**Background**

Builders of 48 V power and battery shelves need a two-pole busbar connector with heat sinks for the shelf's rear. It plugs on to the rack's upright busbar as the shelf is pushed home, out of sight and with the rack live. It feeds bolted terminals inside the shelf.

**Goals**

- Carry 600 A at 40 to 59.5 V DC with a rise of 30 K or less. Air is at up to 45 °C and moves at 1.5 m/s, front to rear. The rack's busbar may run 10 K above the air, and the shelf's terminals also draw heat.
- Drop 25 mV or less a pole at 500 A, from busbar to terminal.
- Plug in with under 100 N.
- Wipe 6 mm or more at every power contact.
- Find the busbar from 3 mm off in any direction across the stroke, with the outputs bolted down.
- Connect chassis earth first, good for 32 A for 2 minutes on each side.
- Give a "fully seated" signal from each pole that makes last and breaks first, by 1.5 mm or more. A shorted signal lead must pass no more than 10 mA.
- Hold each output against a 150 N pull, straight or at 45 degrees.

**Constraints**

- Open Rack V3 busbar: 6.0 ±0.2 mm thick, supply on one face and return on the other, end eased over 2 mm, entering 20.5 to 26 mm. An earthed cage with an opening of about 21 mm stands ahead of it.
- Shelf panel: 1.10 to 1.32 mm thick, with three 13.6 mm holes: two on the plus side, 17.4 mm apart, and one on the minus side, 50 mm across. Each takes an M3 thread-forming screw and a 17 mm washer.
- Terminals: two M4 bolts a pole, 10 mm apart.
- Signal socket: four ways, two rows, 3 mm pitch, two ways a pole.
- Space, float included, with outputs straight and signal lead aside: 44.45 mm high, 75 mm wide and 170 mm long.
- Bare parts of opposite polarity 3 mm or more apart.
- 50,000 a year, from a stamping and moulding shop that cannot fuse copper foils or punch holes narrower than 0.8 of the strip's thickness.

The designer's answer:

Positions are from the middle of the busbar slot (x), the front face of the ears (y, negative toward the rack) and mid-height (z).

## What the busbar leaves us

The nose is 28 mm long, so the busbar's end stops between y = -7.5 and y = -2. Its last 2 mm are eased, so at the shallowest depth a contact has full wipe only if it bears at y = -15.5 or further forward.

The bar can also sit off centre. The slot is 6.4 mm wide at its root and opens with draft. With a 5.8 mm bar against the far wall at the root, the near face is only 5.8 - 3.2 = 2.6 mm from the middle, so the contacts must follow it there.

A drop of 25 mV at 500 A means 50 micro-ohm a pole. Contact spots, beams, joint and flexible output must share that.

## Getting 600 A through sliding contacts

| Option, per pole | Worked at the limit | Verdict |
|---|---|---|
| One 1.5 mm copper leaf, six fingers | Beams about 26 micro-ohm against 12 for two leaves; the pole goes from 39 to 53, or 26.5 mV | Misses the drop |
| One 3 mm leaf, six fingers | 52 N/mm x 0.85 mm = 44 N a finger; 12 fingers x 44 N x 0.25 friction = 130 N | Misses the push |
| Two nested 1.5 mm leaves | 56 mm² of finger section; the thin beams stay soft | Chosen |

The outer leaf has six fingers 3.1 mm wide, bearing at y = -21.4. The inner has five of 3.8 mm, bearing at y = -16.1. Two rows also spread the push over the stroke.

At y = -15.5 the inner row would wipe 6.0 mm only at nominal sizes, so its crests stand 0.6 mm further forward. That covers the limits I set: 0.15 mm from the nose's tip to the keys, 0.1 mm from the bar's key slots to its pins, 0.2 mm from the pins to the crests and 0.1 mm for the pole's play, or 0.55 mm in all. The inner lead-in is 40 degrees, which keeps the tips 0.3 mm clear of the outer fingers.

Copper relaxes when warm and stressed. Alone, an inner finger bent 0.85 mm over 37.1 mm would see 3 x 120,000 x 1.5 x 0.85 / (2 x 37.1²) = 167 MPa. So a 0.6 mm stainless spring presses on the fingers' backs, with a long tine for each outer finger and a short one, through the outer leaf's slots, for each inner finger. The leaves are formed at a gap of 4.6 mm and bent slightly outward. The preloaded spring closes the gap to about 4.3 mm. The copper then bends less, and the steel keeps pressing if the copper fades. I estimate 5 N on an outer finger and 8 N on an inner. The steep inner lead-in adds little to the push: the crest's 3 mm radius takes over after 0.85 - 3 x (1 - cos 40°) = 0.15 mm of lift, at 8 x 0.15 / 0.85 = 1.4 N, and the push peaks there, on the crest.

## Following a busbar that is 3 mm off

| Option | Worked at the limit | Verdict |
|---|---|---|
| Fixed housing, fingers take the error | 3.85 mm of bend gives about 780 MPa in the copper | Yields |
| Floating housing, fused foil links | Bend flat, but stiff on edge; the shop cannot fuse them | Rejected |
| Floating housing, flat braids | Strands of 0.1 mm bend and shear both ways | Chosen |

Three posts of 7.6 mm stand in the 13.6 mm panel holes, which gives 3.0 mm each way. They stand 2.0 mm proud, more than the 0.5 mm earth plate and 1.32 mm panel, so the washers seat on the posts and leave the housing free.

The slot's bevels open its mouth to 6.1 mm from the middle, and a 6.2 mm bar is caught from 3.0 mm off. Outside bevels do the same for the cage.

The slot's bevels are only 3 mm long, so they end ahead of the outer row's cut tips. Unmated, the spring holds these about 3.95 mm from the middle, which is 3.95 - 3.45 = 0.5 mm behind the slot's wall. A bevel 4.3 mm long would lie in line with them, with nothing in hand against a live bar catching them. The short bevel is steeper, at 42 degrees against 32, and takes about 1.4 times the push to shift the housing. Each braid is 168 mm², with 36 mm left loose.

## Bolting the pole and locking it in

Each output bar is 6 x 29 mm copper. Its weakest section, across two screw holes, is 20 x 6 = 120 mm², or at most 5 A/mm². Four M4 screws at 2.5 N m clamp sink, bar, both leaves and a steel nut plate. Each gives about 2.5 / (0.2 x 0.004) = 3.1 kN.

Clamping the plastic wall in that joint would hold the pole, but it would keep the screws' 12.5 kN on nylon for years, and creep would loosen the electrical joint. Instead the sink has a boss that passes through a window in the housing wall and bears on the bar. Metal clamps metal, and the boss takes the 150 N. The wall behind the window is 3.5 mm long and about 2 mm thick. As a fixed-ended strip it sees 150 x 21 / 12 = 263 N mm, or about 64 MPa. Whether damp nylon stands that at 45 + 30 = 75 °C isn't shown; if it doesn't, the wall must be made longer.

Crush ribs take up the bar's play. Keys at the front stop a bar from seating in the wrong pole's room.

## Where the heat goes

At an estimated 39 micro-ohm a pole loses 14 W at 600 A, and about 16 W when warm. The sink has about 0.006 m² of surface. At 30 W/m²K and 25 K it sheds 4.5 W. The rest must leave through the rack's busbar and the shelf's terminals. Fins 3.5 times as high, 28 mm, would not fit the width, so this stays open. The fins run along the air stream. An insulating pad would add resistance to the heat path, so the sinks sit on the bars and are live, below 60 V. The whole rack would feed a short across them, so they need a guard in the shelf. It isn't in the model yet, and the buyer has still to be asked for it.

## Earth first, signal last

Three bronze fingers on each side of the nose rub on the cage. Their plate lies between ear and panel, with sprung tongues that touch the panel as the housing floats.

The minus side has two tongues of 3.4 mm, but the plus side has room for only one between its posts. At 3.4 mm wide that one would carry 19 A/mm² at 32 A, and with 3 mm of float up or down only about 0.9 mm of its tip's width would still bear on the panel, beside a post's hole. So it is 6 mm wide, which keeps 0.9 + (6 - 3.4) / 2 = 2.2 mm on the panel and brings the current down to 32 / (6 x 0.5) = 10.7 A/mm². Cooled at one end only, the tongue then runs about 0.00012 x 10.7² x 10.5² / (2 x 0.065) = 12 K above that end. Its touch on the panel is to be tested. It is also 1.8 times as stiff, which makes the housing harder to shift.

Each signal contact bears at y = -13.5, 2.6 mm behind the inner power row. A 10 kohm resistor at the contact limits a shorted lead to 59.5 / 10,000 = 6 mA. It then sheds 59.5² / 10,000 = 0.35 W of its rated 0.4 W, sleeved and beside warm copper, so its derating must be worked out, or a higher value fitted. Two cores a pole let the shelf prove the lead by its loop.

## Pieces and how they are made

| Piece | Material | Process and what it asks |
|---|---|---|
| Housing | PA6-GF30 V0 | Moulded along the mating axis; 0.5 degree draft; slides for the earth recesses and sink windows |
| Contact leaves | Copper, silver over nickel | Progressive die; inside bend radius of one thickness |
| Helper springs | Stainless 301 | Progressive die; bend radius of four thicknesses |
| Earth contacts | Phosphor bronze, nickel | Progressive die; reliefs beside the tabs |
| Signal contacts | Phosphor bronze, silver | Blanked flat, no bends |
| Bars, pads | Copper, nickel on the faces | Blanked; holes drilled, being under 0.8 of the thickness; bars' rebate milled |
| Heat sinks | Aluminium 6063-T6, black anodised | Extruded, sawn, counterbored, relieved round the boss |
| Nut plates | Steel S355, zinc | Blanked, drilled, tapped |
| Braids, sleeves, resistors, screws, washers, pins, leads, plug | Bought | Braid ends compacted and butt welded to bar and pad |

## Building it from behind

1. Solder a resistor to each signal contact and the lead to the resistor, shrink the sleeve over them, and push the contact into the housing.
2. Weld braid to bar and pad, and shrink the outer sleeve.
3. Stack spring, outer leaf, inner leaf and nut plate on the bar. Two spring pins line them up.
4. Press each pole in from behind on to its keys.
5. Lay the sink in its window, push it back against the window's end and tighten the screws.
6. Snap the earth contacts over the ears, then load the signal plug.

## Check against the brief

| Target | Verdict |
|---|---|
| 30 K at 600 A | To be tested; estimate 20 K, or 27 K if the terminals take no heat and a thin bar lies aside |
| 25 mV at 500 A | To be tested; estimate 19.5 mV, 22.5 mV cold with a thin bar aside, but 22.5 x 16 / 14 = 25.7 mV when that pole is also hot, a miss. Leaves, bar or braid must shed 0.7 mV first |
| Push under 100 N | To be tested; estimate 50 to 77 N |
| Wipe 6 mm | Met: 6.6 mm on the inner row at the shallowest depth, and 6.6 - 0.55 = 6.05 mm with all tolerances against it |
| Find the bar from 3 mm off | Bevels and posts allow 3.0 mm; the braids' resistance is to be tested |
| Earth first, 32 A | To be tested; the earth crest is about 2 mm behind the first power row, so the cage must lead the busbar by more than that, which is to be checked on the rack's drawing |
| Signal last by 1.5 mm | Met: 2.6 mm |
| Signal fault 10 mA | Met: 6 mA |
| 150 N pull | To be tested, straight and at 45 degrees |
| 3 mm between poles | Met: 4.2 mm, between the signal crests |
| Space | Met once the outputs are dressed straight: 40 mm high and 68 mm wide with float; 147 mm long. Before that they lie splayed, and a pad hangs lower than the housing |
| Panel, terminals, signal socket | Met: posts 17.4 mm apart and 50 mm across; 4.3 mm holes 10 mm apart; four-way plug at 3 mm pitch |
| 50,000 a year, in this shop | Punching met: narrowest slot 1.3 / 1.5 = 0.87 of the strip. Compacting and welding 100,000 braids a year isn't shown; the shop must prove it can, or buy them welded |

Weak spots that stay open:

- A thin bar against the far wall leaves only about 2.6 N on an outer finger, and less if it also tilts with the slot's draft. The helper spring needs more preload, as far as the push allows.
- The tines share one body, so the inner row takes some force off the outer as it opens.
- The signal contacts wipe only 4 mm at the shallowest depth.
- The rating depends on heat leaving through the rack and the shelf. The buyer must say how much each can take.

design.py (build123d, millimetres) builds the pieces and their assembly, and ends with product, the parts list, where each made piece names the folder of its shop programs. Its other words: bodies: what moves as one, the first standing still; joins: how the copies of a body hold; flexible: thin and springy; cables: drawn only; order: each copy with the way it comes from, and how far; show: about six seconds of the product at work; stands: false if it is held, hung or bolted down; mounted: what a wall, door or bench holds; bends: pressed aside as the other moves; part_of: the larger machine; limbs: a latch, tab or flap that bends as part of its piece; yearly: how many are made in a year; spec: the ratings, loads, sizes and flows of such a product; tools: tool points with their payload.

FILE: design.py
from functools import cache
from math import cos, degrees, radians, sin, tan

from build123d import *

# Pieces are drawn about the slot's middle: y = 0 is the ears' front face, the nose points to -y. Side 1 is plus, -1 minus.

# Housing
DRAFT, WALL, INNER_R = 0.5, 2.2, 0.5
HEIGHT, BODY_W, BODY_END, SIDE_END = 34, 36.5, 36, 18.5
EAR_SPAN, EAR_T, EAR_R = 62, 7, 4.5
NOSE_W, NOSE_L = 19, 28
BUSBAR_T, SLOT_W, SLOT_END = 6, 6.4, -0.4  # Open Rack V3 48 V busbar, 6.0 +-0.2; it enters 20.5 to 26
BEVEL_IN, BEVEL_OUT, TIP_CHAMFER = (2.7, 3), (1.9, 3.8), 0.8  # across, along: they gather busbar and cage from over 3 aside; the slot's end ahead of the fingers' tips
DIVIDER_T, DIVIDER_END = 2, 49
ROOM_H, ROOM_PLAY, POCKET_X, POCKET_END, POCKET_NOSE = 29.8, 0.05, 8.15, -24.8, 6.1  # room for the pole
RECESS_H, RECESS_X, RECESS_Y, RECESS_RAMP = 25, (9, 7.3), (-9, -26), (-17.5, -23.5)
POST_X, POST_PITCH, POST_D, KEY_DEPTH = 25, 17.4, 7.6, 1.4
POSTS = {1: (-POST_PITCH / 2, POST_PITCH / 2), -1: (0,)}  # heights on either ear
POST_PILOT, POST_BORE = 2.6, 3.1  # for the shelf's M3 thread-forming screws, which bite behind the posts
# Open Rack V3 shelf panel, 1.10 to 1.32, with a hole of 13.6 for each post: the shelf's three screws each take a steel washer
# of 3.2 x 17 x 1.5, which seats on the post and leaves the housing free to float by 3 each way
PANEL_GAP = 1.5
EAR_POCKET_X, EAR_POCKET, EAR_POCKET_R, BOSS_D = 24, (10.6, 25.6), 2, 6  # coring behind the ears
RAIL_X, RAIL_Z, RAIL_END = (6.6, 10.45), 13.05, 14  # rails in roof and floor, which guide the bar's edges
CRUSH, RIB_D, RIB_END, RIB_Z = 0.04, 1.6, 8, (12.6, 13.8)  # crush ribs that hold the bar without play: on the side wall, on the rails
WINDOW_END, WINDOW_H = 32.5, 21  # the side wall's window for the sink's boss
KEYS, KEY, KEY_SLOT = {1: (0,), -1: (-6.5, 6.5)}, (3, 1.6), (3, 6)  # stops that key each bar to its own room

# Flexible outputs: bar, braid and pad, with a soft sleeve over the braid
BAR_T, BAR_W, BAR_X, BAR_START, BAR_END, BAR_R = 6, 29, 13, 3.2, 59, 2
BRAID_L, WELD_L = 36, 3  # the loose length, and the compacted length at either end
BRAID_T, BRAID_R = (6, 8, 9, 9, 9, 9, 6), (0.5, 2, 2.5, 2.5, 2.5, 2.5, 0.5)  # from end to end
# How each third of a braid lies before the pads are dressed to the shelf's terminals: bent on edge, twisted, bent flat
BRAID_TURNS = {1: [(6, 20, 5), (-4, 19, -36), (7, 2, 11)], -1: [(-17, -7, -14), (12, -12, 9), (7, -19, 29)]}
PAD_L, PAD_R, BOLT_HOLE, PAD_PITCH, PAD_EDGE = 18, 3, 4.3, 10, 6.5  # ISO 273 fine holes for M4
SLEEVE_WALL, SLEEVE_LAP = 1, 1

# Heat sinks and joint screws
SINK_START, SINK_L, SINK_BASE, SINK_DEPTH = 19, 34, 3, 11
FINS, FIN_T, FIN_PITCH, FIN_R, FIN_TIP_R = 12, 1.1, 2.5, 0.5, 0.4
BOSS_H, BOSS_R, BOSS_PLAY = 2.25, 4, 0.05  # the base is cut back round a boss, which bears on the bar; its window has the same corners
SCREW_PITCH, JOINT_HOLE, COUNTERBORE = (14, 5 * FIN_PITCH), 4.5, 8.5
SCREW_D, SCREW_L, HEAD_D, HEAD_H, KEY_AF, KEY_L = 4, 18, 7, 4, 3, 2.2  # ISO 4762
WASHER, SPRING_WASHER = (8, 4.3, 0.5), (7, 4.1, 1.2)  # outside, inside, thickness
NUT_PLATE, NUT_PLATE_Y, NUT_PLATE_T, NUT_PLATE_R = (28, 24), 35, 4, 2
PIN_D, PIN_L, PIN_WALL, PIN_SLOT, PIN_Y, PIN_PITCH = 2.5, 12, 0.5, 0.3, 24, 18  # ISO 8752 pins, which line up the pole's layers

# Power leaves: outer, inner. Each inner finger lies before a slot of the outer leaf
LEAF_T, LEAF_R, LEAF_W, LEAF_SHOULDER, LEAF_CORNER = 1.5, 1.5, 28, 21, 0.8
FINGERS, FINGER_W, FINGER_GAP, FINGER_ROOT = (6, 5), (3.1, 3.8), 1.3, (4, 21)
LEAF_END, CONTACT_Y = (49, 51), (-21.4, -16.1)  # the inner row wipes 6 at the least, tolerances included
JOG_Y, JOG_ANGLE = (14.5, 19.2), 25
BEAM_X = ((6, 6), (4.1, 3.6))  # at the jog and at the knee
RAMP, FLARE, TIP_X = (57, 12), (42, 40), (4.1, 3.5)  # the cut tips lie behind the slot's wall and bevel, out of the busbar's way
FREE_GAP = 4.6  # drawn unmated, at its widest: on the busbar an outer finger presses with 5 N and an inner with 8 N

# Helper springs: a long tine behind each outer finger, and a short one through each slot to an inner finger
HELPER_T, HELPER_R, HELPER_END, HELPER_JOG, HELPER_ANGLE, HELPER_X = 0.6, 2.4, 26.1, 9.5, 30, 7.3
REBATE_END = HELPER_END + 0.3  # the pins place the tail, which stays clear of the step in the bar
TINE_W, TINE_ROOT, TINE_BEND, TINE_TIP = (1.7, 0.9), -2.5, -4, (-13, -11.5)
# Degrees that spring and leaves (outer, inner) are bent toward each other: the fingers then sit at a gap of 4.3, their tips behind the bevel,
# and each keeps 2 N or more on the thinnest busbar when that lies against the slot's far wall
HELPER_FREE, LEAF_FREE = 6, (0.8, 0.5)

# Ground contacts
GROUND_T, GROUND_R, PLATE_H, PLATE_X, PLATE_R = 0.5, 1, 31.6, (11.2, 30.8), 4
GROUND_FINGERS, GROUND_W, GROUND_PITCH = 3, 3, 8
GROUND_LINE = [(9.75, -GROUND_T / 2), (9.75, -10), (11.2, -19.8), (8.7, -23.1), (8.7, -24.2)]  # they bend over the recess's rear edge
GROUND_BITE = 0.7  # drawn unmated: the rack's earthed cage, which stands ahead of its busbar, bends them by this
TAB_X, TAB_W, TAB_L, TAB_PLAY = 23.3, 4.6, 6.5, 0.3
TAB_HOOK, TAB_BARB, TAB_R = 2.4, 0.6, 1.5
TONGUE_X, TONGUE_FOOT, TONGUE_L, TONGUE_RISE = 17, 1, 10.5, 4
TONGUE_W = {1: 6, -1: 3.4}  # the plus side has a single tongue, between its posts
RELIEF, RELIEF_DEPTH, POST_PLAY = 0.7, 2.1, 0.3

# Sense contacts
SENSE_T, SENSE_X, SENSE_Y, SENSE_Z, SENSE_BEAM = 0.6, 4.2, -13.5, -14.1, 1.4
SENSE_BITE, SENSE_RAMP, SENSE_R, SENSE_TIP = 0.9, 32, 1.2, -16.4  # the bite is that of the rounded crest
SENSE_BRIDGE, SENSE_TAIL, SENSE_TAIL_W = 2.5, 22, 1.2
GUARD_Y, GUARD_PLAY = -15, 0.15  # the beam's tip runs in a slit, which keeps it off the power fingers
PRONG_X, PRONG_W, PRONG_L, BARB, PRONG_LEAD = 8.5, 1.8, 5, 0.15, 0.25
RESISTOR, RESISTOR_LEAD, RESISTOR_Y = (1.6, 3.6), (0.5, 11), 24.5  # diameter and length: of the body, over the leads

# Signal plug and leads
PLUG, PLUG_PITCH, PLUG_CAVITY, PLUG_AT, PLUG_TURN = (7, 13, 7), 3, 1.4, (-4, 133.5), 42
LATCH, LATCH_W = [(0, 5), (0.8, 5), (1.2, 0.5), (2.8, 0.5), (2.8, 4), (1.6, 7.5), (1.6, 12.5), (0.6, 12.5), (0.6, 6.5), (0, 6.5)], 4.4
WIRE_D, LEAD_SLEEVE, LEAD_SLEEVE_Y = 0.7, 2.2, (17.5, 35)
ROUTES = {1: [(7, 57, 3), (17, 79, 0.4), (18, 92, 0.4), (20, 108, 0.4), (18, 119, 0.4), (11, 126, 1)],
          -1: [(-7, 57, 3), (-10, 80, 0.4), (-8, 98, 0.4), (-4, 108, 0.4), (1.5, 118, 0.4), (1, 125, 1.2)]}
AXIS_Z = 24.2

SLOPE = tan(radians(DRAFT))
STACK_X, SINK_X = BAR_X - BAR_T / 2, BAR_X + BAR_T / 2
SINK_H, JOINT_Y = (FINS - 1) * FIN_PITCH + FIN_T, SINK_START + SINK_L / 2
SCREWS = [(JOINT_Y + i * SCREW_PITCH[0] / 2, j * SCREW_PITCH[1] / 2) for i in (-1, 1) for j in (-1, 1)]
PINS = [(PIN_Y, j * PIN_PITCH / 2) for j in (-1, 1)]
FINGER_PITCH = [width + FINGER_GAP for width in FINGER_W]
COMB_W = [count * pitch - FINGER_GAP for count, pitch in zip(FINGERS, FINGER_PITCH)]
HELPER_W, TINE_GAP = (FINGERS[0] - 1) * FINGER_PITCH[0] + TINE_W[0], FINGER_PITCH[0] - TINE_W[0]
TINES = [(k - (FINGERS[1] - 1) / 2) * FINGER_PITCH[0] for k in range(FINGERS[1])]  # heights of the short ones
BOSS_END, BOSS_Z, RELIEF_END = WINDOW_END - BOSS_PLAY, WINDOW_H / 2 - BOSS_PLAY, BODY_END + 2 * BOSS_PLAY
CATCH_Y, TAIL_X = TAB_L - TAB_PLAY, SENSE_X + (SENSE_BEAM - SENSE_TAIL_W) / 2
LEAD_Z = (SENSE_T + RESISTOR_LEAD[0]) / 2  # the resistor's axis, above the sense contact's middle
UP, DOWN = (Align.CENTER, Align.CENTER, Align.MIN), (Align.CENTER, Align.CENTER, Align.MAX)


def across(y):
    """The plane square to the mating axis at y; it faces the nose."""
    return Plane.XZ.offset(-y)


def formed(line, thickness, radius):
    """The edge view of a strip bent along line."""
    with BuildSketch() as edge:
        with BuildLine():
            FilletPolyline(*line, radius=radius + thickness / 2)
        trace(line_width=thickness)
    return edge.sketch


def post_outline(play=0):
    """A panel post with a keyway above and below, which the ground plate's teeth enter."""
    with BuildSketch() as post:
        Circle(POST_D / 2 + play)
        with GridLocations(0, POST_D + 2 * play, 1, 2):
            RegularPolygon(KEY_DEPTH, 4, mode=Mode.SUBTRACT)
    return post.sketch


@cache
def busbar_slot():
    """The slot between the blades, with its round end and lead-in bevels."""
    centre, mouth = SLOT_END - SLOT_W / 2, SLOT_W / 2 + NOSE_L * SLOPE
    with BuildPart() as slot:
        with BuildSketch():
            with BuildLine():
                Polyline((SLOT_W / 2, centre), (mouth, BEVEL_IN[1] - NOSE_L), (mouth + BEVEL_IN[0], -NOSE_L), (0, -NOSE_L))
                CenterArc((0, centre), SLOT_W / 2, 0, 90)
                mirror(about=Plane.YZ)
            make_face()
        extrude(amount=HEIGHT, both=True)
    return slot.part


@cache
def pole_room():
    """The room for the plus pole, from the open rear into the blade."""
    divider = [(DIVIDER_T / 2 + (DIVIDER_END - y) * SLOPE, y) for y in (BODY_END, POCKET_END)]
    knee, wall = RECESS_RAMP[0], SINK_X + ROOM_PLAY
    with BuildPart() as room:
        with BuildSketch() as plan:
            Polygon(*divider, (POCKET_NOSE, POCKET_END), (POCKET_X - (WALL - knee) * SLOPE, knee), (POCKET_X, WALL),
                    (wall, WALL), (wall + (BODY_END - WALL) * SLOPE, BODY_END), align=None)
            fillet(plan.vertices().filter_by_position(Axis.Y, WALL, WALL), INNER_R)
        extrude(amount=HEIGHT, both=True)
        with BuildSketch(across(BODY_END)):
            Rectangle(EAR_SPAN, ROOM_H)
        extrude(amount=BODY_END - POCKET_END, taper=DRAFT, mode=Mode.INTERSECT)
        for x, radius in ((DIVIDER_T / 2, INNER_R), (SINK_X, INNER_R / 2)):  # the long corners at the divider and at the side wall
            fillet(room.edges().filter_by_position(Axis.X, x, x + INNER_R).sort_by(SortBy.LENGTH)[-2:], radius)
    return room.part


def room_fittings():
    """Rails, the sense contact's seat and guard, crush ribs and the sink's seat for the plus pole."""
    with BuildPart() as fittings:
        with BuildSketch(across(RAIL_END)), Locations((RAIL_X[0], 0)), GridLocations(0, 2 * RAIL_Z + WALL, 1, 2):
            Rectangle(RAIL_X[1] - RAIL_X[0], WALL, align=(Align.MIN, Align.CENTER))
        extrude(amount=RAIL_END - POCKET_END, taper=-DRAFT)
        with BuildSketch(across(GUARD_Y)), Locations((0, -RAIL_Z + (RAIL_END - GUARD_Y) * SLOPE)):
            Rectangle(POCKET_X, WALL, align=(Align.MIN, Align.MAX))
        extrude(amount=GUARD_Y - POCKET_END, taper=-DRAFT)
        add(pole_room() - busbar_slot(), mode=Mode.INTERSECT)
        with BuildSketch(across(GUARD_Y)), Locations((0, SENSE_Z - SENSE_T / 2)):  # slit for the beam's tip
            Rectangle(RAIL_X[0], SENSE_T + GUARD_PLAY, align=(Align.MIN, Align.MIN))
        extrude(amount=GUARD_Y - SENSE_TIP + 2 * GUARD_PLAY, mode=Mode.SUBTRACT)
        with BuildSketch(across(RAIL_END)), Locations((PRONG_X, SENSE_Z)):  # prong hole and its funnel
            Rectangle(PRONG_W, SENSE_T)
        extrude(amount=PRONG_L + PRONG_LEAD, mode=Mode.SUBTRACT)
        with BuildSketch(across(RAIL_END)), Locations((PRONG_X, SENSE_Z)):
            Rectangle(PRONG_W + 2 * PRONG_LEAD, SENSE_T + 2 * PRONG_LEAD)
        extrude(amount=PRONG_LEAD, taper=45, mode=Mode.SUBTRACT)
    with BuildPart() as ribs:
        with BuildSketch(across(RIB_END)):  # on the shank's inner face and on its edges
            for x, z in ((STACK_X + HELPER_T + CRUSH - RIB_D / 2, RIB_Z[1]), (BAR_X, (BAR_W + RIB_D) / 2 - CRUSH)):
                with Locations((x, z), (x, -z)):
                    Circle(RIB_D / 2)
        extrude(amount=RIB_END - WALL)
        chamfer(ribs.edges().group_by(Axis.Y)[-1], INNER_R)
        with BuildSketch(across(RAIL_END)) as rib, Locations((SINK_X - CRUSH + RIB_D / 2, 0)), GridLocations(0, 2 * RIB_Z[0], 1, 2):
            Circle(RIB_D / 2)  # on its outer face
        extrude(amount=RAIL_END - WALL)
        extrude(rib.sketch, amount=RAIL_END - BODY_END, taper=DRAFT)
        with BuildSketch(Plane.YZ.offset(SINK_X + BOSS_H + CRUSH)), Locations((SINK_START, 0)):  # the sink's seat: it draws the bar on to the ribs
            Rectangle(BODY_END - SINK_START, SINK_H, align=(Align.MIN, Align.CENTER))
        extrude(amount=-INNER_R)
    return [fittings.part, ribs.part]


@cache
def side_cuts():
    """The ground fingers' recess and the sink's window on the plus side."""
    with BuildPart() as recess:
        with BuildSketch():
            Polygon((RECESS_X[0], RECESS_Y[0]), *zip(RECESS_X, RECESS_RAMP), (RECESS_X[1], RECESS_Y[1]),
                    (EAR_SPAN, RECESS_Y[1]), (EAR_SPAN, RECESS_Y[0]), align=None)
        extrude(amount=RECESS_H / 2, both=True)
    with BuildPart() as window:
        with BuildSketch(Plane.YZ.offset(SINK_X - INNER_R)), Locations((SIDE_END, 0)):
            RectangleRounded(WINDOW_END - SIDE_END, WINDOW_H, BOSS_R, align=(Align.MIN, Align.CENTER))
        extrude(amount=EAR_SPAN, taper=-DRAFT)
    return recess.part, window.part


@cache
def make_housing():
    posts = [(side * POST_X, z) for side in POSTS for z in POSTS[side]]
    with BuildPart() as housing:
        with BuildSketch(across(EAR_T)):  # ears
            RectangleRounded(EAR_SPAN, HEIGHT, EAR_R)
        extrude(amount=EAR_T, taper=DRAFT)
        with BuildSketch(across(EAR_T)):  # body
            Rectangle(BODY_W, HEIGHT)
        extrude(amount=EAR_T - BODY_END, taper=DRAFT)
        with BuildSketch(across(0)):  # nose
            Rectangle(NOSE_W, HEIGHT - 2 * EAR_T * SLOPE)
        extrude(amount=NOSE_L, taper=DRAFT)
        tip = housing.faces().sort_by(Axis.Y)[0]
        chamfer(tip.edges().filter_by(Axis.Z), *BEVEL_OUT, reference=tip)
        chamfer(housing.faces().sort_by(Axis.Y)[0].edges().filter_by(Axis.X), TIP_CHAMFER)
        with BuildSketch(across(DIVIDER_END)):  # divider
            Rectangle(DIVIDER_T, HEIGHT - 2 * (DIVIDER_END - EAR_T) * SLOPE)
        extrude(amount=DIVIDER_END - BODY_END, taper=-DRAFT)
        add(busbar_slot(), mode=Mode.SUBTRACT)
        for shapes, mode in (([pole_room()], Mode.SUBTRACT), (room_fittings(), Mode.ADD), (side_cuts(), Mode.SUBTRACT)):
            for shape in shapes:
                add([shape, shape.mirror(Plane.YZ)], mode=mode)
        with BuildSketch(across(BAR_START + KEY_SLOT[0])), Locations(*[(side * BAR_X, z) for side in KEYS for z in KEYS[side]]):
            Rectangle(*KEY)  # keys
        extrude(amount=BAR_START + KEY_SLOT[0] - WALL, taper=-2 * DRAFT)
        with BuildSketch(across(EAR_T)), GridLocations(2 * EAR_POCKET_X, 0, 2, 1):  # coring
            RectangleRounded(*EAR_POCKET, EAR_POCKET_R)
        extrude(amount=EAR_T - WALL, taper=2 * DRAFT, mode=Mode.SUBTRACT)
        with BuildSketch(across(EAR_T)), Locations(*posts):  # screw bosses
            Circle(BOSS_D / 2)
        extrude(amount=EAR_T - WALL, taper=-2 * DRAFT)
        with BuildSketch(across(0)), Locations(*posts):  # panel posts
            add(post_outline())
        extrude(amount=GROUND_T + PANEL_GAP)
        with Locations(across(-GROUND_T - PANEL_GAP)), Locations(*posts):
            CounterBoreHole(POST_PILOT / 2, POST_BORE / 2, GROUND_T + PANEL_GAP)
        hook, rim = tab_line()[-1][1], EAR_POCKET[1] / 2 - INNER_R
        for side in POSTS:  # notches for the ground plates' tabs: a ramp leads each hook to its catch
            with BuildSketch(Plane.YZ.offset(side * TAB_X)):
                Polygon((0, hook - TAB_PLAY), (CATCH_Y, hook + TAB_BARB), (CATCH_Y, rim), (EAR_T, rim), (EAR_T, HEIGHT), (0, HEIGHT), align=None)
                mirror(about=Plane.XZ)
            extrude(amount=TAB_W / 2 + TAB_PLAY, both=True, mode=Mode.SUBTRACT)
    return housing.part


def leaf_line(i):
    """Corners of the middle line of leaf i, from its rear end to the fingers' tips."""
    root, (heel, knee) = STACK_X - (i + 0.5) * LEAF_T, BEAM_X[i]
    ramp, flare, radius = radians(RAMP[i]), radians(FLARE[i]), LEAF_R + LEAF_T / 2
    reach, lean = radius / cos((ramp + flare) / 2), (ramp - flare) / 2  # from the crest's centre to its corner
    x, y = (FREE_GAP + LEAF_T) / 2 + radius - reach * cos(lean), CONTACT_Y[i] + reach * sin(lean)
    tip = TIP_X[i] + LEAF_T / 2 * cos(flare)
    return [(root, LEAF_END[i]), (root, JOG_Y[i]), (heel, JOG_Y[i] - (root - heel) / tan(radians(JOG_ANGLE))),
            (knee, y + (knee - x) / tan(ramp)), (x, y), (tip, y - (tip - x) / tan(flare))]


def joint_holes():
    """(y, z, diameter) of the holes for screws and pins."""
    return [(*place, JOINT_HOLE) for place in SCREWS] + [(*place, PIN_D) for place in PINS]

@cache
def make_contact_leaf(i):
    with BuildPart() as leaf:
        with BuildSketch():
            add(formed(leaf_line(i), LEAF_T, LEAF_R))
        extrude(amount=LEAF_W / 2, both=True)
        with BuildSketch(Plane.YZ):
            with Locations((FINGER_ROOT[i] - NOSE_L, 0)), GridLocations(0, FINGER_PITCH[i], 1, FINGERS[i] - 1):
                SlotOverall(2 * NOSE_L, FINGER_GAP)
            with Locations((LEAF_SHOULDER - NOSE_L, 0)), GridLocations(0, COMB_W[i] + LEAF_W, 1, 2):
                RectangleRounded(2 * NOSE_L, LEAF_W, LEAF_CORNER)
            for y, z, hole in joint_holes():
                with Locations((y, z)):
                    Circle(hole / 2)
        extrude(amount=BAR_X, mode=Mode.SUBTRACT)
        fillet(leaf.faces().sort_by(Axis.Y)[-1].edges().filter_by(Axis.X), LEAF_CORNER)
    return leaf.part


def helper_line(i):
    """Corners of the helper spring's middle line, from its tail to the tip of a tine that bears on the back of leaf i."""
    root, (heel, knee) = STACK_X + HELPER_T / 2, leaf_line(i)[2:4]
    line = [(root, HELPER_END), (root, HELPER_JOG), (HELPER_X, HELPER_JOG - (root - HELPER_X) / tan(radians(HELPER_ANGLE)))]
    tip = heel[0] + (knee[0] - heel[0]) * (TINE_TIP[i] - heel[1]) / (knee[1] - heel[1]) + (LEAF_T + HELPER_T) / 2
    if i:  # a short tine is bent in from the plane of the long ones
        (x0, y0), (x1, y1) = helper_line(0)[-2:]
        line.append((x0 + (x1 - x0) * (TINE_BEND - y0) / (y1 - y0), TINE_BEND))
    return [*line, (tip, TINE_TIP[i])]

@cache
def make_helper_spring():
    # Its tail lies in the bar's rebate, out of the current's way, and the outer leaf traps it there
    with BuildPart() as spring:
        with BuildSketch():
            add(formed(helper_line(0), HELPER_T, HELPER_R))
        extrude(amount=HELPER_W / 2, both=True)
        with BuildSketch(Plane.YZ):
            with Locations(*[(TINE_ROOT, z) for z in TINES]):
                RectangleRounded(NOSE_L, TINE_GAP, HELPER_T / 2, align=(Align.MAX, Align.CENTER))
        extrude(amount=BAR_X, mode=Mode.SUBTRACT)
        with BuildSketch(*[Plane.XY.offset(z) for z in TINES]):
            add(formed(helper_line(1), HELPER_T, HELPER_R))
        extrude(amount=TINE_W[1] / 2, both=True)
        with Locations(Plane.YZ.offset(BAR_X)), Locations(*PINS):
            Hole(PIN_D / 2)
    return spring.part


def tab_line():
    """Corners of the upper tab's middle line, as (y, z); its hook snaps behind the ear."""
    top, back = (PLATE_H + GROUND_T) / 2, TAB_L + GROUND_T / 2
    return [(-GROUND_T / 2, PLATE_H / 2 - RELIEF_DEPTH), (-GROUND_T / 2, top), (back, top), (back, top - TAB_HOOK)]


@cache
def make_ground_contact(side):
    """Drawn on the plus ear; the left one is fitted turned over. Its tongues press on the panel."""
    foot, middle, rise = TONGUE_X - TONGUE_FOOT, -GROUND_T / 2, radians(TONGUE_RISE)
    tongue = [(foot, middle), (TONGUE_X, middle), (TONGUE_X + TONGUE_L * cos(rise), middle - TONGUE_L * sin(rise))]
    with BuildPart() as contact:
        with BuildSketch(across(0)) as plate:
            with Locations((PLATE_X[0], 0)):
                Rectangle(PLATE_X[1] - PLATE_X[0], PLATE_H, align=(Align.MIN, Align.CENTER))
            fillet(plate.vertices().group_by(Axis.X)[-1], PLATE_R)
            with Locations((TAB_X, 0)), GridLocations(0, PLATE_H, 1, 2):
                RectangleRounded(TAB_W + 2 * RELIEF, 2 * RELIEF_DEPTH, RELIEF / 2, mode=Mode.SUBTRACT)
            with Locations(*[(POST_X, z) for z in POSTS[side]]):
                add(post_outline(POST_PLAY), mode=Mode.SUBTRACT)
            with Locations(*[(foot, z) for z in POSTS[-side]]):
                Rectangle(TONGUE_FOOT + TONGUE_L + RELIEF, TONGUE_W[side] + 2 * RELIEF, align=(Align.MIN, Align.CENTER), mode=Mode.SUBTRACT)
        extrude(amount=GROUND_T)
        with BuildSketch(*[Plane.XY.offset(z) for z in POSTS[-side]]):
            add(formed(tongue, GROUND_T, GROUND_R))
        extrude(amount=TONGUE_W[side] / 2, both=True)
        with BuildSketch(*[Plane.XY.offset((k - (GROUND_FINGERS - 1) / 2) * GROUND_PITCH) for k in range(GROUND_FINGERS)]):
            add(formed([(PLATE_X[0], middle), *GROUND_LINE], GROUND_T, GROUND_R))
        extrude(amount=GROUND_W / 2, both=True)
        with BuildSketch(Plane.YZ.offset(TAB_X)):
            add(formed(tab_line(), GROUND_T, TAB_R))
            mirror(about=Plane.XZ)
        extrude(amount=TAB_W / 2, both=True)
    return contact.part


def sense_outline():
    """Corners (x, y, radius) of the blanked sense contact: barbed prong, bridge, solder tail and beam."""
    near, far, back = PRONG_X - PRONG_W / 2, PRONG_X + PRONG_W / 2, RAIL_END + SENSE_BRIDGE
    inner, outer, tail = SENSE_X - SENSE_BEAM / 2, SENSE_X + SENSE_BEAM / 2, TAIL_X - SENSE_TAIL_W / 2
    tip, ramp, r = RAIL_END - PRONG_L, radians(SENSE_RAMP), SENSE_T / 2
    apex = BUSBAR_T / 2 - SENSE_BITE - SENSE_R * (1 / cos(ramp) - 1)
    barbs = [(out, y + along) for y in (tip + PRONG_L / 4, tip + PRONG_L * 3 / 4) for out, along in ((BARB, 0), (0, BARB))]
    return [(near + BARB, tip, r), (far - BARB, tip, r), *[(far + out, y, 0) for out, y in barbs], (far, back, r), (outer, back, r),
            (outer, SENSE_TAIL, r), (tail, SENSE_TAIL, r), (tail, back, r), (inner, RAIL_END, r), (inner, SENSE_Y + (inner - apex) / tan(ramp), r),
            (apex, SENSE_Y, SENSE_R), (apex + (SENSE_Y - SENSE_TIP) * tan(ramp), SENSE_TIP, r), (outer, SENSE_TIP, r),
            (outer, RAIL_END, 2 * r), (near, RAIL_END, 0), *[(near - out, y, 0) for out, y in barbs[::-1]]]


@cache
def make_sense_contact():
    # Set back from the power fingers, so that it makes last and breaks first
    with BuildPart() as contact:
        with BuildSketch() as blank:
            Polygon(*[corner[:2] for corner in sense_outline()], align=None)
            for x, y, radius in sense_outline():
                if radius:
                    fillet(blank.vertices().sort_by_distance((x, y, 0))[0], radius)
        extrude(amount=SENSE_T / 2, both=True)
    return contact.part


@cache
def make_resistor():
    # Between the sense contact and its lead: it holds a fault in the lead to 6 mA
    with BuildPart() as resistor:
        for diameter, length in (RESISTOR, RESISTOR_LEAD):
            Cylinder(diameter / 2, length, rotation=(90, 0, 0))
    return resistor.part


def make_lead_sleeve():
    # Adhesive-lined tube, shrunk over tail, resistor and both cores' insulation as their strain relief
    with BuildPart() as sleeve:
        with BuildSketch(across(LEAD_SLEEVE_Y[1])):
            RectangleRounded(LEAD_SLEEVE, LEAD_SLEEVE, WIRE_D)
        extrude(amount=LEAD_SLEEVE_Y[1] - LEAD_SLEEVE_Y[0])
        with BuildSketch(across(LEAD_SLEEVE_Y[1])):
            SlotOverall(2 * WIRE_D + BARB, WIRE_D + BARB, rotation=90)
        extrude(amount=LEAD_SLEEVE_Y[1] - RESISTOR_Y - RESISTOR[1] / 2, mode=Mode.SUBTRACT)
        add([Pos(-TAIL_X, 0, -LEAD_Z) * make_sense_contact(), Pos(0, RESISTOR_Y, 0) * make_resistor()], mode=Mode.SUBTRACT)
    return sleeve.part


@cache
def make_busbar(side):
    with BuildPart() as bar:
        with BuildSketch(Plane.YZ) as blank:
            with Locations((BAR_START, 0)):
                Rectangle(BAR_END - BAR_START, BAR_W, align=(Align.MIN, Align.CENTER))
            fillet(blank.vertices().group_by(Axis.X)[0], BAR_R)
            with Locations(*[(BAR_START, z) for z in KEYS[side]]):  # key slots
                RectangleRounded(2 * KEY_SLOT[0], KEY_SLOT[1], BAR_R, mode=Mode.SUBTRACT)
            for y, z, hole in joint_holes():
                with Locations((y, z)):
                    Circle(hole / 2, mode=Mode.SUBTRACT)
        extrude(amount=BAR_T / 2, both=True)
        with BuildSketch(Plane.YZ.offset(-BAR_T / 2)):  # rebate for the helper spring
            Rectangle(2 * REBATE_END, 2 * BAR_W)
        extrude(amount=HELPER_T, mode=Mode.SUBTRACT)
    return bar.part


@cache
def make_pad():
    with BuildPart() as pad:
        with BuildSketch(Plane.YZ) as blank:
            Rectangle(PAD_L, BAR_W, align=(Align.MIN, Align.CENTER))
            fillet(blank.vertices().group_by(Axis.X)[-1], PAD_R)
            with Locations((PAD_L - PAD_EDGE, 0)), GridLocations(0, PAD_PITCH, 1, 2):
                Circle(BOLT_HOLE / 2, mode=Mode.SUBTRACT)
        extrude(amount=BAR_T / 2, both=True)
    return pad.part


def braid_places(side):
    """The places of the sections through a braid's loose length, two steps to each third."""
    places, half_step = [Pos(0, BAR_END + WELD_L, 0)], Pos(0, BRAID_L / (len(BRAID_T) - 1) / 2, 0)
    for turn in BRAID_TURNS[side]:
        for _ in range(2):
            places.append(places[-1] * half_step * Rot(*[angle / 2 for angle in turn]) * half_step)
    return places


def pad_place(side):
    return braid_places(side)[-1] * Pos(0, WELD_L, 0)


@cache
def make_braid(side, wall=0, lap=0):
    """Flat braid, or its shape with a wall about it and a lap at each end. Its ends are compacted solid and butt welded to bar and pad."""
    # Its fine strands let the housing float 3 across and 3 up with the pads bolted down
    with BuildPart() as braid:
        sections = []
        for place, thickness, radius in zip(braid_places(side), BRAID_T, BRAID_R):
            with BuildSketch(Plane(place * Plane.XZ.location)) as section:
                RectangleRounded(thickness + 2 * wall, BAR_W + 2 * wall, radius + wall)
            sections.append(section.sketch)
        loft()
        extrude(sections[0], amount=WELD_L + lap)
        extrude(sections[-1], amount=-WELD_L - lap)
    return braid.part


@cache
def make_sleeve(side):
    """Soft heat-shrink tube, as shrunk over the braid and its welds."""
    with BuildPart() as sleeve:
        add(make_braid(side, SLEEVE_WALL, SLEEVE_LAP))
        for inside in (make_braid(side), make_busbar(side), pad_place(side) * make_pad()):
            add(inside, mode=Mode.SUBTRACT)
    return sleeve.part


@cache
def sink_profile():
    with BuildSketch() as profile:
        Rectangle(SINK_DEPTH, SINK_H, align=(Align.MIN, Align.CENTER))
        with Locations((SINK_BASE + SINK_DEPTH / 2, 0)), GridLocations(0, FIN_PITCH, 1, FINS - 1):
            RectangleRounded(SINK_DEPTH, FIN_PITCH - FIN_T, FIN_R, mode=Mode.SUBTRACT)
        fillet(profile.vertices().group_by(Axis.X)[-1], FIN_TIP_R)
    return profile.sketch


@cache
def make_heat_sink():
    # It lies on the bar on a film of grease, and is live through its screws
    with BuildPart() as sink:
        with BuildSketch(Plane.XZ):
            add(sink_profile())
        extrude(amount=SINK_L / 2, both=True)
        with Locations(Plane.YZ.offset(SINK_DEPTH)), GridLocations(*SCREW_PITCH, 2, 2):
            CounterBoreHole(JOINT_HOLE / 2, COUNTERBORE / 2, SINK_DEPTH - SINK_BASE)
        with BuildSketch(Plane.YZ), Locations((-JOINT_Y, 0)):  # relief for the side wall, whose window locks the boss
            Rectangle(2 * RELIEF_END, 2 * SINK_H)
            with Locations((SINK_START, 0)):
                RectangleRounded(BOSS_END - SINK_START, 2 * BOSS_Z, BOSS_R, align=(Align.MIN, Align.CENTER), mode=Mode.SUBTRACT)
        extrude(amount=BOSS_H, mode=Mode.SUBTRACT)
    return sink.part


def make_nut_plate():
    # Tapped for the joint screws, whose force it spreads over the leaves
    with BuildPart() as plate:
        with BuildSketch(Plane.YZ), Locations((NUT_PLATE_Y, 0)):
            RectangleRounded(*NUT_PLATE, NUT_PLATE_R)
        extrude(amount=-NUT_PLATE_T)
        for places, diameter in ((SCREWS, SCREW_D), (PINS, PIN_D)):
            with Locations(Plane.YZ), Locations(*places):
                Hole(diameter / 2)
    return plate.part


def make_spring_pin():
    with BuildPart() as pin:
        Cylinder(PIN_D / 2, PIN_L)
        chamfer(pin.edges().filter_by(GeomType.CIRCLE), PIN_WALL / 2)
        Hole(PIN_D / 2 - PIN_WALL)
        Box(PIN_SLOT, PIN_D, PIN_L, align=(Align.CENTER, Align.MIN, Align.CENTER), mode=Mode.SUBTRACT)
    return pin.part


def make_joint_screw():
    with BuildPart() as screw:
        Cylinder(HEAD_D / 2, HEAD_H, align=UP)
        chamfer(screw.edges().sort_by(Axis.Z)[-1], SCREW_D / 10)
        Cylinder(SCREW_D / 2, SCREW_L, align=DOWN)
        with BuildSketch(Plane.XY.offset(HEAD_H)):
            RegularPolygon(KEY_AF / 2, 6, major_radius=False)
        extrude(amount=-KEY_L, mode=Mode.SUBTRACT)
    return screw.part


def make_washer(outside, inside, thickness, split=False):
    with BuildPart() as washer:
        Cylinder(outside / 2, thickness, align=UP)
        Hole(inside / 2)
        if split:
            with Locations(Location((outside / 2, 0, thickness / 2), (30, 0, 0))):
                Box(outside / 2, thickness / 5, 4 * thickness, mode=Mode.SUBTRACT)
    return washer.part


def make_signal_plug():
    """Four-way crimp housing with a latch; the leads enter at y = 0."""
    with BuildPart() as plug:
        Box(*PLUG, align=(Align.CENTER, Align.MIN, Align.CENTER))
        chamfer(plug.edges().filter_by(Axis.Y), PLUG_CAVITY / 4)
        with BuildSketch(across(PLUG[1])), GridLocations(PLUG_PITCH, PLUG_PITCH, 2, 2):
            Rectangle(PLUG_CAVITY, PLUG_CAVITY)
        extrude(amount=PLUG[1] / 2, mode=Mode.SUBTRACT)
        with BuildSketch(), Locations((PLUG[0] / 2, 0)):
            Polygon(*LATCH, align=None)
        extrude(amount=LATCH_W / 2, both=True)
    return plug.part


AXIS = Pos(0, 0, AXIS_Z)
POLES = {1: AXIS, -1: AXIS * Rot(0, 180, 0)}
OUTPUTS = {side: AXIS * Pos(side * BAR_X, 0, 0) for side in POLES}
LEADS = {side: AXIS * Pos(side * TAIL_X, 0, SENSE_Z + LEAD_Z) for side in POLES}
PLUG_PLACE = Pos(*PLUG_AT, PLUG[2] / 2) * Rot(0, 0, PLUG_TURN)


def through_poles(x, places):
    return [pole * Pos(x, y, z) * Rot(0, 90, 0) for pole in POLES.values() for y, z in places]


if __name__ == "__main__":
    screw, washer, spring_washer = make_joint_screw(), make_washer(*WASHER), make_washer(*SPRING_WASHER, split=True)
    pin, nut_plate, lead_sleeve = make_spring_pin(), make_nut_plate(), make_lead_sleeve()
    seat, nut_x = SINK_X + SINK_BASE, STACK_X - 2 * LEAF_T
    assembly = Compound(children=[
        AXIS * make_housing(),  # Housing-1
        *[pole * make_contact_leaf(0) for pole in POLES.values()],  # Outer contact leaf
        *[pole * make_contact_leaf(1) for pole in POLES.values()],  # Inner contact leaf
        *[pole * make_helper_spring() for pole in POLES.values()],  # Helper spring
        POLES[1] * make_ground_contact(1),  # Right ground contact-1
        POLES[-1] * make_ground_contact(-1),  # Left ground contact-1
        *[Pos(0, 0, SENSE_Z) * pole * make_sense_contact() for pole in POLES.values()],  # Sense contact
        *[place * Pos(0, RESISTOR_Y, 0) * make_resistor() for place in LEADS.values()],  # Sense resistor
        *[place * lead_sleeve for place in LEADS.values()],  # Lead sleeve
        POLES[1] * Pos(BAR_X, 0, 0) * make_busbar(1),  # Plus busbar-1
        POLES[-1] * Pos(BAR_X, 0, 0) * make_busbar(-1),  # Minus busbar-1
        OUTPUTS[1] * make_braid(1),  # Plus braid-1
        OUTPUTS[-1] * make_braid(-1),  # Minus braid-1
        *[OUTPUTS[side] * pad_place(side) * make_pad() for side in POLES],  # Output pad
        OUTPUTS[1] * make_sleeve(1),  # Red sleeve-1
        OUTPUTS[-1] * make_sleeve(-1),  # Black sleeve-1
        *[pole * Pos(SINK_X, JOINT_Y, 0) * make_heat_sink() for pole in POLES.values()],  # Heat sink
        *[place * washer for place in through_poles(seat, SCREWS)],  # Washer
        *[place * spring_washer for place in through_poles(seat + WASHER[2], SCREWS)],  # Spring washer
        *[place * screw for place in through_poles(seat + WASHER[2] + SPRING_WASHER[2], SCREWS)],  # Joint screw
        *[pole * Pos(nut_x, 0, 0) * nut_plate for pole in POLES.values()],  # Nut plate
        *[place * pin for place in through_poles((SINK_X + nut_x - NUT_PLATE_T) / 2, PINS)],  # Spring pin
        PLUG_PLACE * make_signal_plug(),  # Signal plug-1
    ])

LEAVES = ["Outer contact leaf", "Inner contact leaf"]
NAMES = {1: ("Plus busbar-1", "Plus braid-1", "Red sleeve-1", "Right ground contact-1", 1),
         -1: ("Minus busbar-1", "Minus braid-1", "Black sleeve-1", "Left ground contact-1", 2)}


def of_pole(name, n, count):
    return [f"{name}-{count * (n - 1) + k + 1}" for k in range(count)]


def lead(side, core):
    """One core of a twin lead. Both are soldered to the resistor, so that the shelf can prove the lead by its loop."""
    start = [LEADS[side] * Pos(0, RESISTOR_Y + RESISTOR_LEAD[1] / 2, 0), LEADS[side] * Pos(0, BODY_END, (core - 0.5) * WIRE_D)]
    points = [*[place.position for place in start], *[Vector(x, y, z + core * WIRE_D) for x, y, z in ROUTES[side]],
              (PLUG_PLACE * Pos(side * PLUG_PITCH / 2, 0, (core - 0.5) * PLUG_PITCH)).position]
    ways = [Vector(0, 1, 0), Vector(0, 1, 0), *[b - a for a, b in zip(points[1:], points[3:])], Vector(0, 1, 0).rotate(Axis.Z, PLUG_TURN)]
    return {"d": WIRE_D, "finish": "black plastic", "through": [["connector", list(p), list(w.normalized())] for p, w in zip(points, ways)]}


def pole_steps(side):
    """The pole is welded, stacked and pinned on the bench, then pressed in from behind; the sink, screwed on from the side, locks it in."""
    bar, braid, sleeve, ground, n = NAMES[side]
    rear, outside, inside = {"from": [0, 1, 0], "travel": 75}, {"from": [side, 0, 0], "travel": 30}, {"from": [-side, 0, 0], "travel": 20}
    return [{"group": f"sense lead {n}", "steps": [{"put": [f"Sense contact-{n}"]}, {"put": [f"Sense resistor-{n}"], "from": [0, 0, 1], "travel": 10},
                                                   {"put": [f"Lead sleeve-{n}"], "along": f"Sense resistor-{n}"}]},
            {"put": [f"@sense lead {n}"], **rear},
            {"group": f"pole {n}", "steps": [
                {"put": [bar]}, {"put": [braid], **rear}, {"put": [f"Output pad-{n}"], **rear}, {"put": [sleeve], "along": braid},
                *[{"put": [f"{name}-{n}"], **inside} for name in ("Helper spring", *LEAVES, "Nut plate")],
                {"put": of_pole("Spring pin", n, 2), **outside}]},
            {"put": [f"@pole {n}"], **rear}, {"put": [f"Heat sink-{n}"], **outside},
            *[{"put": of_pole(name, n, 4), **outside} for name in ("Washer", "Spring washer", "Joint screw")],
            {"put": [ground], "from": [0, -1, 0], "travel": 40}]


def pole_joins(side):
    # The sleeves grip by being shrunk on, and the sense contacts by their barbs
    bar, braid, sleeve, ground, n = NAMES[side]
    return [[braid, bar, "weld"], [braid, f"Output pad-{n}", "weld"], [sleeve, braid, "press"], [bar, "Housing-1", "press"],
            *[[pin, copy, "press"] for pin in of_pole("Spring pin", n, 2) for copy in (bar, f"Nut plate-{n}")],
            [ground, "Housing-1", "snap"], [f"Sense contact-{n}", "Housing-1", "press"],
            [f"Sense resistor-{n}", f"Sense contact-{n}", "solder"], [f"Lead sleeve-{n}", f"Sense contact-{n}", "press"]]


def limb(name, copy, side, root, contact_y, reach, travel, **more):
    """What lies before root (x, y) and within reach of the middle bends until its contact has moved outward by travel."""
    return {"name": name, "of": copy, "box": [[0, -NOSE_L, -LEAF_W], [reach, root[1], LEAF_W]], "at": [side * root[0], root[1], AXIS_Z],
            "axis": [0, 0, side if travel > 0 else -side], "range": [0, degrees(abs(travel) / (root[1] - contact_y))], **more}

def limbs(side):
    """One pole's contacts, in the order in which they meet the rack."""
    (ground, n), pole, power = NAMES[side][3:], "plus" if side > 0 else "minus", []
    for i, leaf in enumerate(LEAVES):
        power.append(limb(f"{pole} {leaf.split()[0].lower()} fingers", f"{leaf}-{n}", side, (leaf_line(i)[0][0], JOG_Y[i] + 1), CONTACT_Y[i],
                          BAR_X, (BUSBAR_T - FREE_GAP) / 2, after={first["name"]: first["range"][1] for first in power}))
    return [limb(f"{pole} ground fingers", ground, side, (GROUND_LINE[0][0], RECESS_Y[0]), GROUND_LINE[2][1], BAR_X, -GROUND_BITE), *power,
            limb(f"{pole} sense beam", f"Sense contact-{n}", side, (SENSE_X, RAIL_END - 1), SENSE_Y, RAIL_X[0], SENSE_BITE)]


LIMBS = list(zip(limbs(1), limbs(-1)))
BRAID = {"bought": "flat copper braid 168 mm2, 29 x 9, strands of 0.1, cut to length", "material": "copper", "finish": "copper", "grams": 66}

product = {
    "name": "Open Rack V3 600 A busbar connector with heat sinks",
    "yearly": 50000,
    "part_of": "48 V power shelf",
    "stands": False,
    "mounted": ["Housing-1"],

    "pieces": {
        "Housing": {"folder": "housing", "material": "PA6-GF30 V0", "finish": "#454645 plastic"},
        **{name: {"folder": name.lower().replace(" ", "_"), "material": "copper", "finish": "silver"} for name in LEAVES},
        "Helper spring": {"folder": "helper_spring", "material": "stainless spring steel 301", "finish": "stainless steel", "flexible": True},
        "Right ground contact": {"folder": "right_ground_contact", "material": "phosphor bronze", "finish": "nickel", "flexible": True},
        "Left ground contact": {"folder": "left_ground_contact", "material": "phosphor bronze", "finish": "nickel", "flexible": True},
        "Sense contact": {"folder": "sense_contact", "material": "phosphor bronze", "finish": "silver", "flexible": True},
        # The faces of bars and pads are nickel plated, and only their edges are bare copper
        **{name: {"folder": name.lower().replace(" ", "_"), "material": "copper", "finish": "copper"}
           for name in ("Plus busbar", "Minus busbar", "Output pad")},
        "Heat sink": {"folder": "heat_sink", "material": "aluminium 6063-T6", "finish": "#3d3e3d anodised"},
        "Nut plate": {"folder": "nut_plate", "material": "structural steel S355", "finish": "zinc steel"},
        "Plus braid": BRAID,
        "Minus braid": BRAID,
        "Red sleeve": {"bought": "soft elastomer heat-shrink tube 38/19, red, 125 C, V0", "material": "TPE", "finish": "#f5281a plastic", "grams": 4},
        "Black sleeve": {"bought": "soft elastomer heat-shrink tube 38/19, black, 125 C, V0", "material": "TPE", "finish": "#2e2d2b plastic", "grams": 4},
        "Lead sleeve": {"bought": "adhesive-lined heat-shrink tube 3/1, black, 125 C", "material": "TPE", "finish": "#2e2d2b plastic", "grams": 0.06},
        "Sense resistor": {"bought": "axial metal film resistor 0204, 10 kohm 0.4 W, tinned copper leads", "material": "copper", "finish": "tin", "grams": 0.05},
        "Washer": {"bought": "small washer ISO 7092 M4, 4.3 x 8 x 0.5", "material": "zinc steel", "finish": "blackened steel", "grams": 0.14},
        "Spring washer": {"bought": "spring lock washer M4, DIN 7980, square section, 4.1 x 7 x 1.2", "material": "spring steel",
                          "finish": "blackened steel", "grams": 0.19},
        "Joint screw": {"bought": f"ISO4762 M{SCREW_D}x{SCREW_L}", "finish": "blackened steel"},
        "Spring pin": {"bought": f"slotted spring pin ISO 8752 {PIN_D} x {PIN_L}, heavy duty, 4.38 kN", "material": "spring steel",
                       "finish": "oiled spring steel", "grams": 0.27, "flexible": True},
        "Signal plug": {"bought": "crimp plug 2 x 2 ways, 3.0 pitch, latching, with terminals", "material": "PA6 V0",
                        "finish": "#454645 plastic", "grams": 0.8},
    },
    "bodies": {"connector": ["Housing-1"]},
    "joins": pole_joins(1) + pole_joins(-1),
    "cables": [lead(side, core) for side in POLES for core in (0, 1)],
    "limbs": [one for pair in LIMBS for one in pair],
    "bends": [[f"Helper spring-{n}", f"{leaf}-{n}"] for n in (1, 2) for leaf in LEAVES],
    "order": [{"put": ["Housing-1"]}, *pole_steps(1), *pole_steps(-1), {"put": ["Signal plug-1"], "from": [0, 1, 0], "travel": 20}],
    "show": [*[{"move": {one["name"]: one["range"][1] for one in pair}, "seconds": 0.8} for pair in LIMBS],
             *[{"move": {one["name"]: 0 for one in pair}, "seconds": 0.6} for pair in LIMBS[::-1]]],
    "spec": {"volts": 54,
             "mates": [["Housing-1", "Open Rack V3 48 V busbar, 6 mm"], *[[f"Output pad-{n}", f"holes {PAD_PITCH}"] for n in (1, 2)]],
             "swap": {"pull": [0, 1, 0], "grip": "Housing-1", "tools": True},  # in the opened shelf; in the rack it goes with its shelf
             "air": {"in": [0, 1, 0], "watts": 32, "rise": 10, "m_s": 1.5},
             "amps": {**{copy: 600 for bar, braid, *_, n in NAMES.values() for copy in (bar, braid, f"Output pad-{n}")},
                      **{f"{leaf}-{n}": 300 for leaf in LEAVES for n in (1, 2)}},
             "live": {"Plus busbar-1": 54},  # its leaves, spring, braid, pad, screws, nut plate and sink are live with it
             "loads": [{"on": f"Output pad-{NAMES[side][-1]}", "newtons": 150, "way": way,
                        "at": list((OUTPUTS[side] * pad_place(side) * Pos(0, PAD_L - PAD_EDGE, 0)).position)}
                       for side in POLES for way in ([0, 1, 0], [side, 1, 0], [0, 1, 1])]},
}
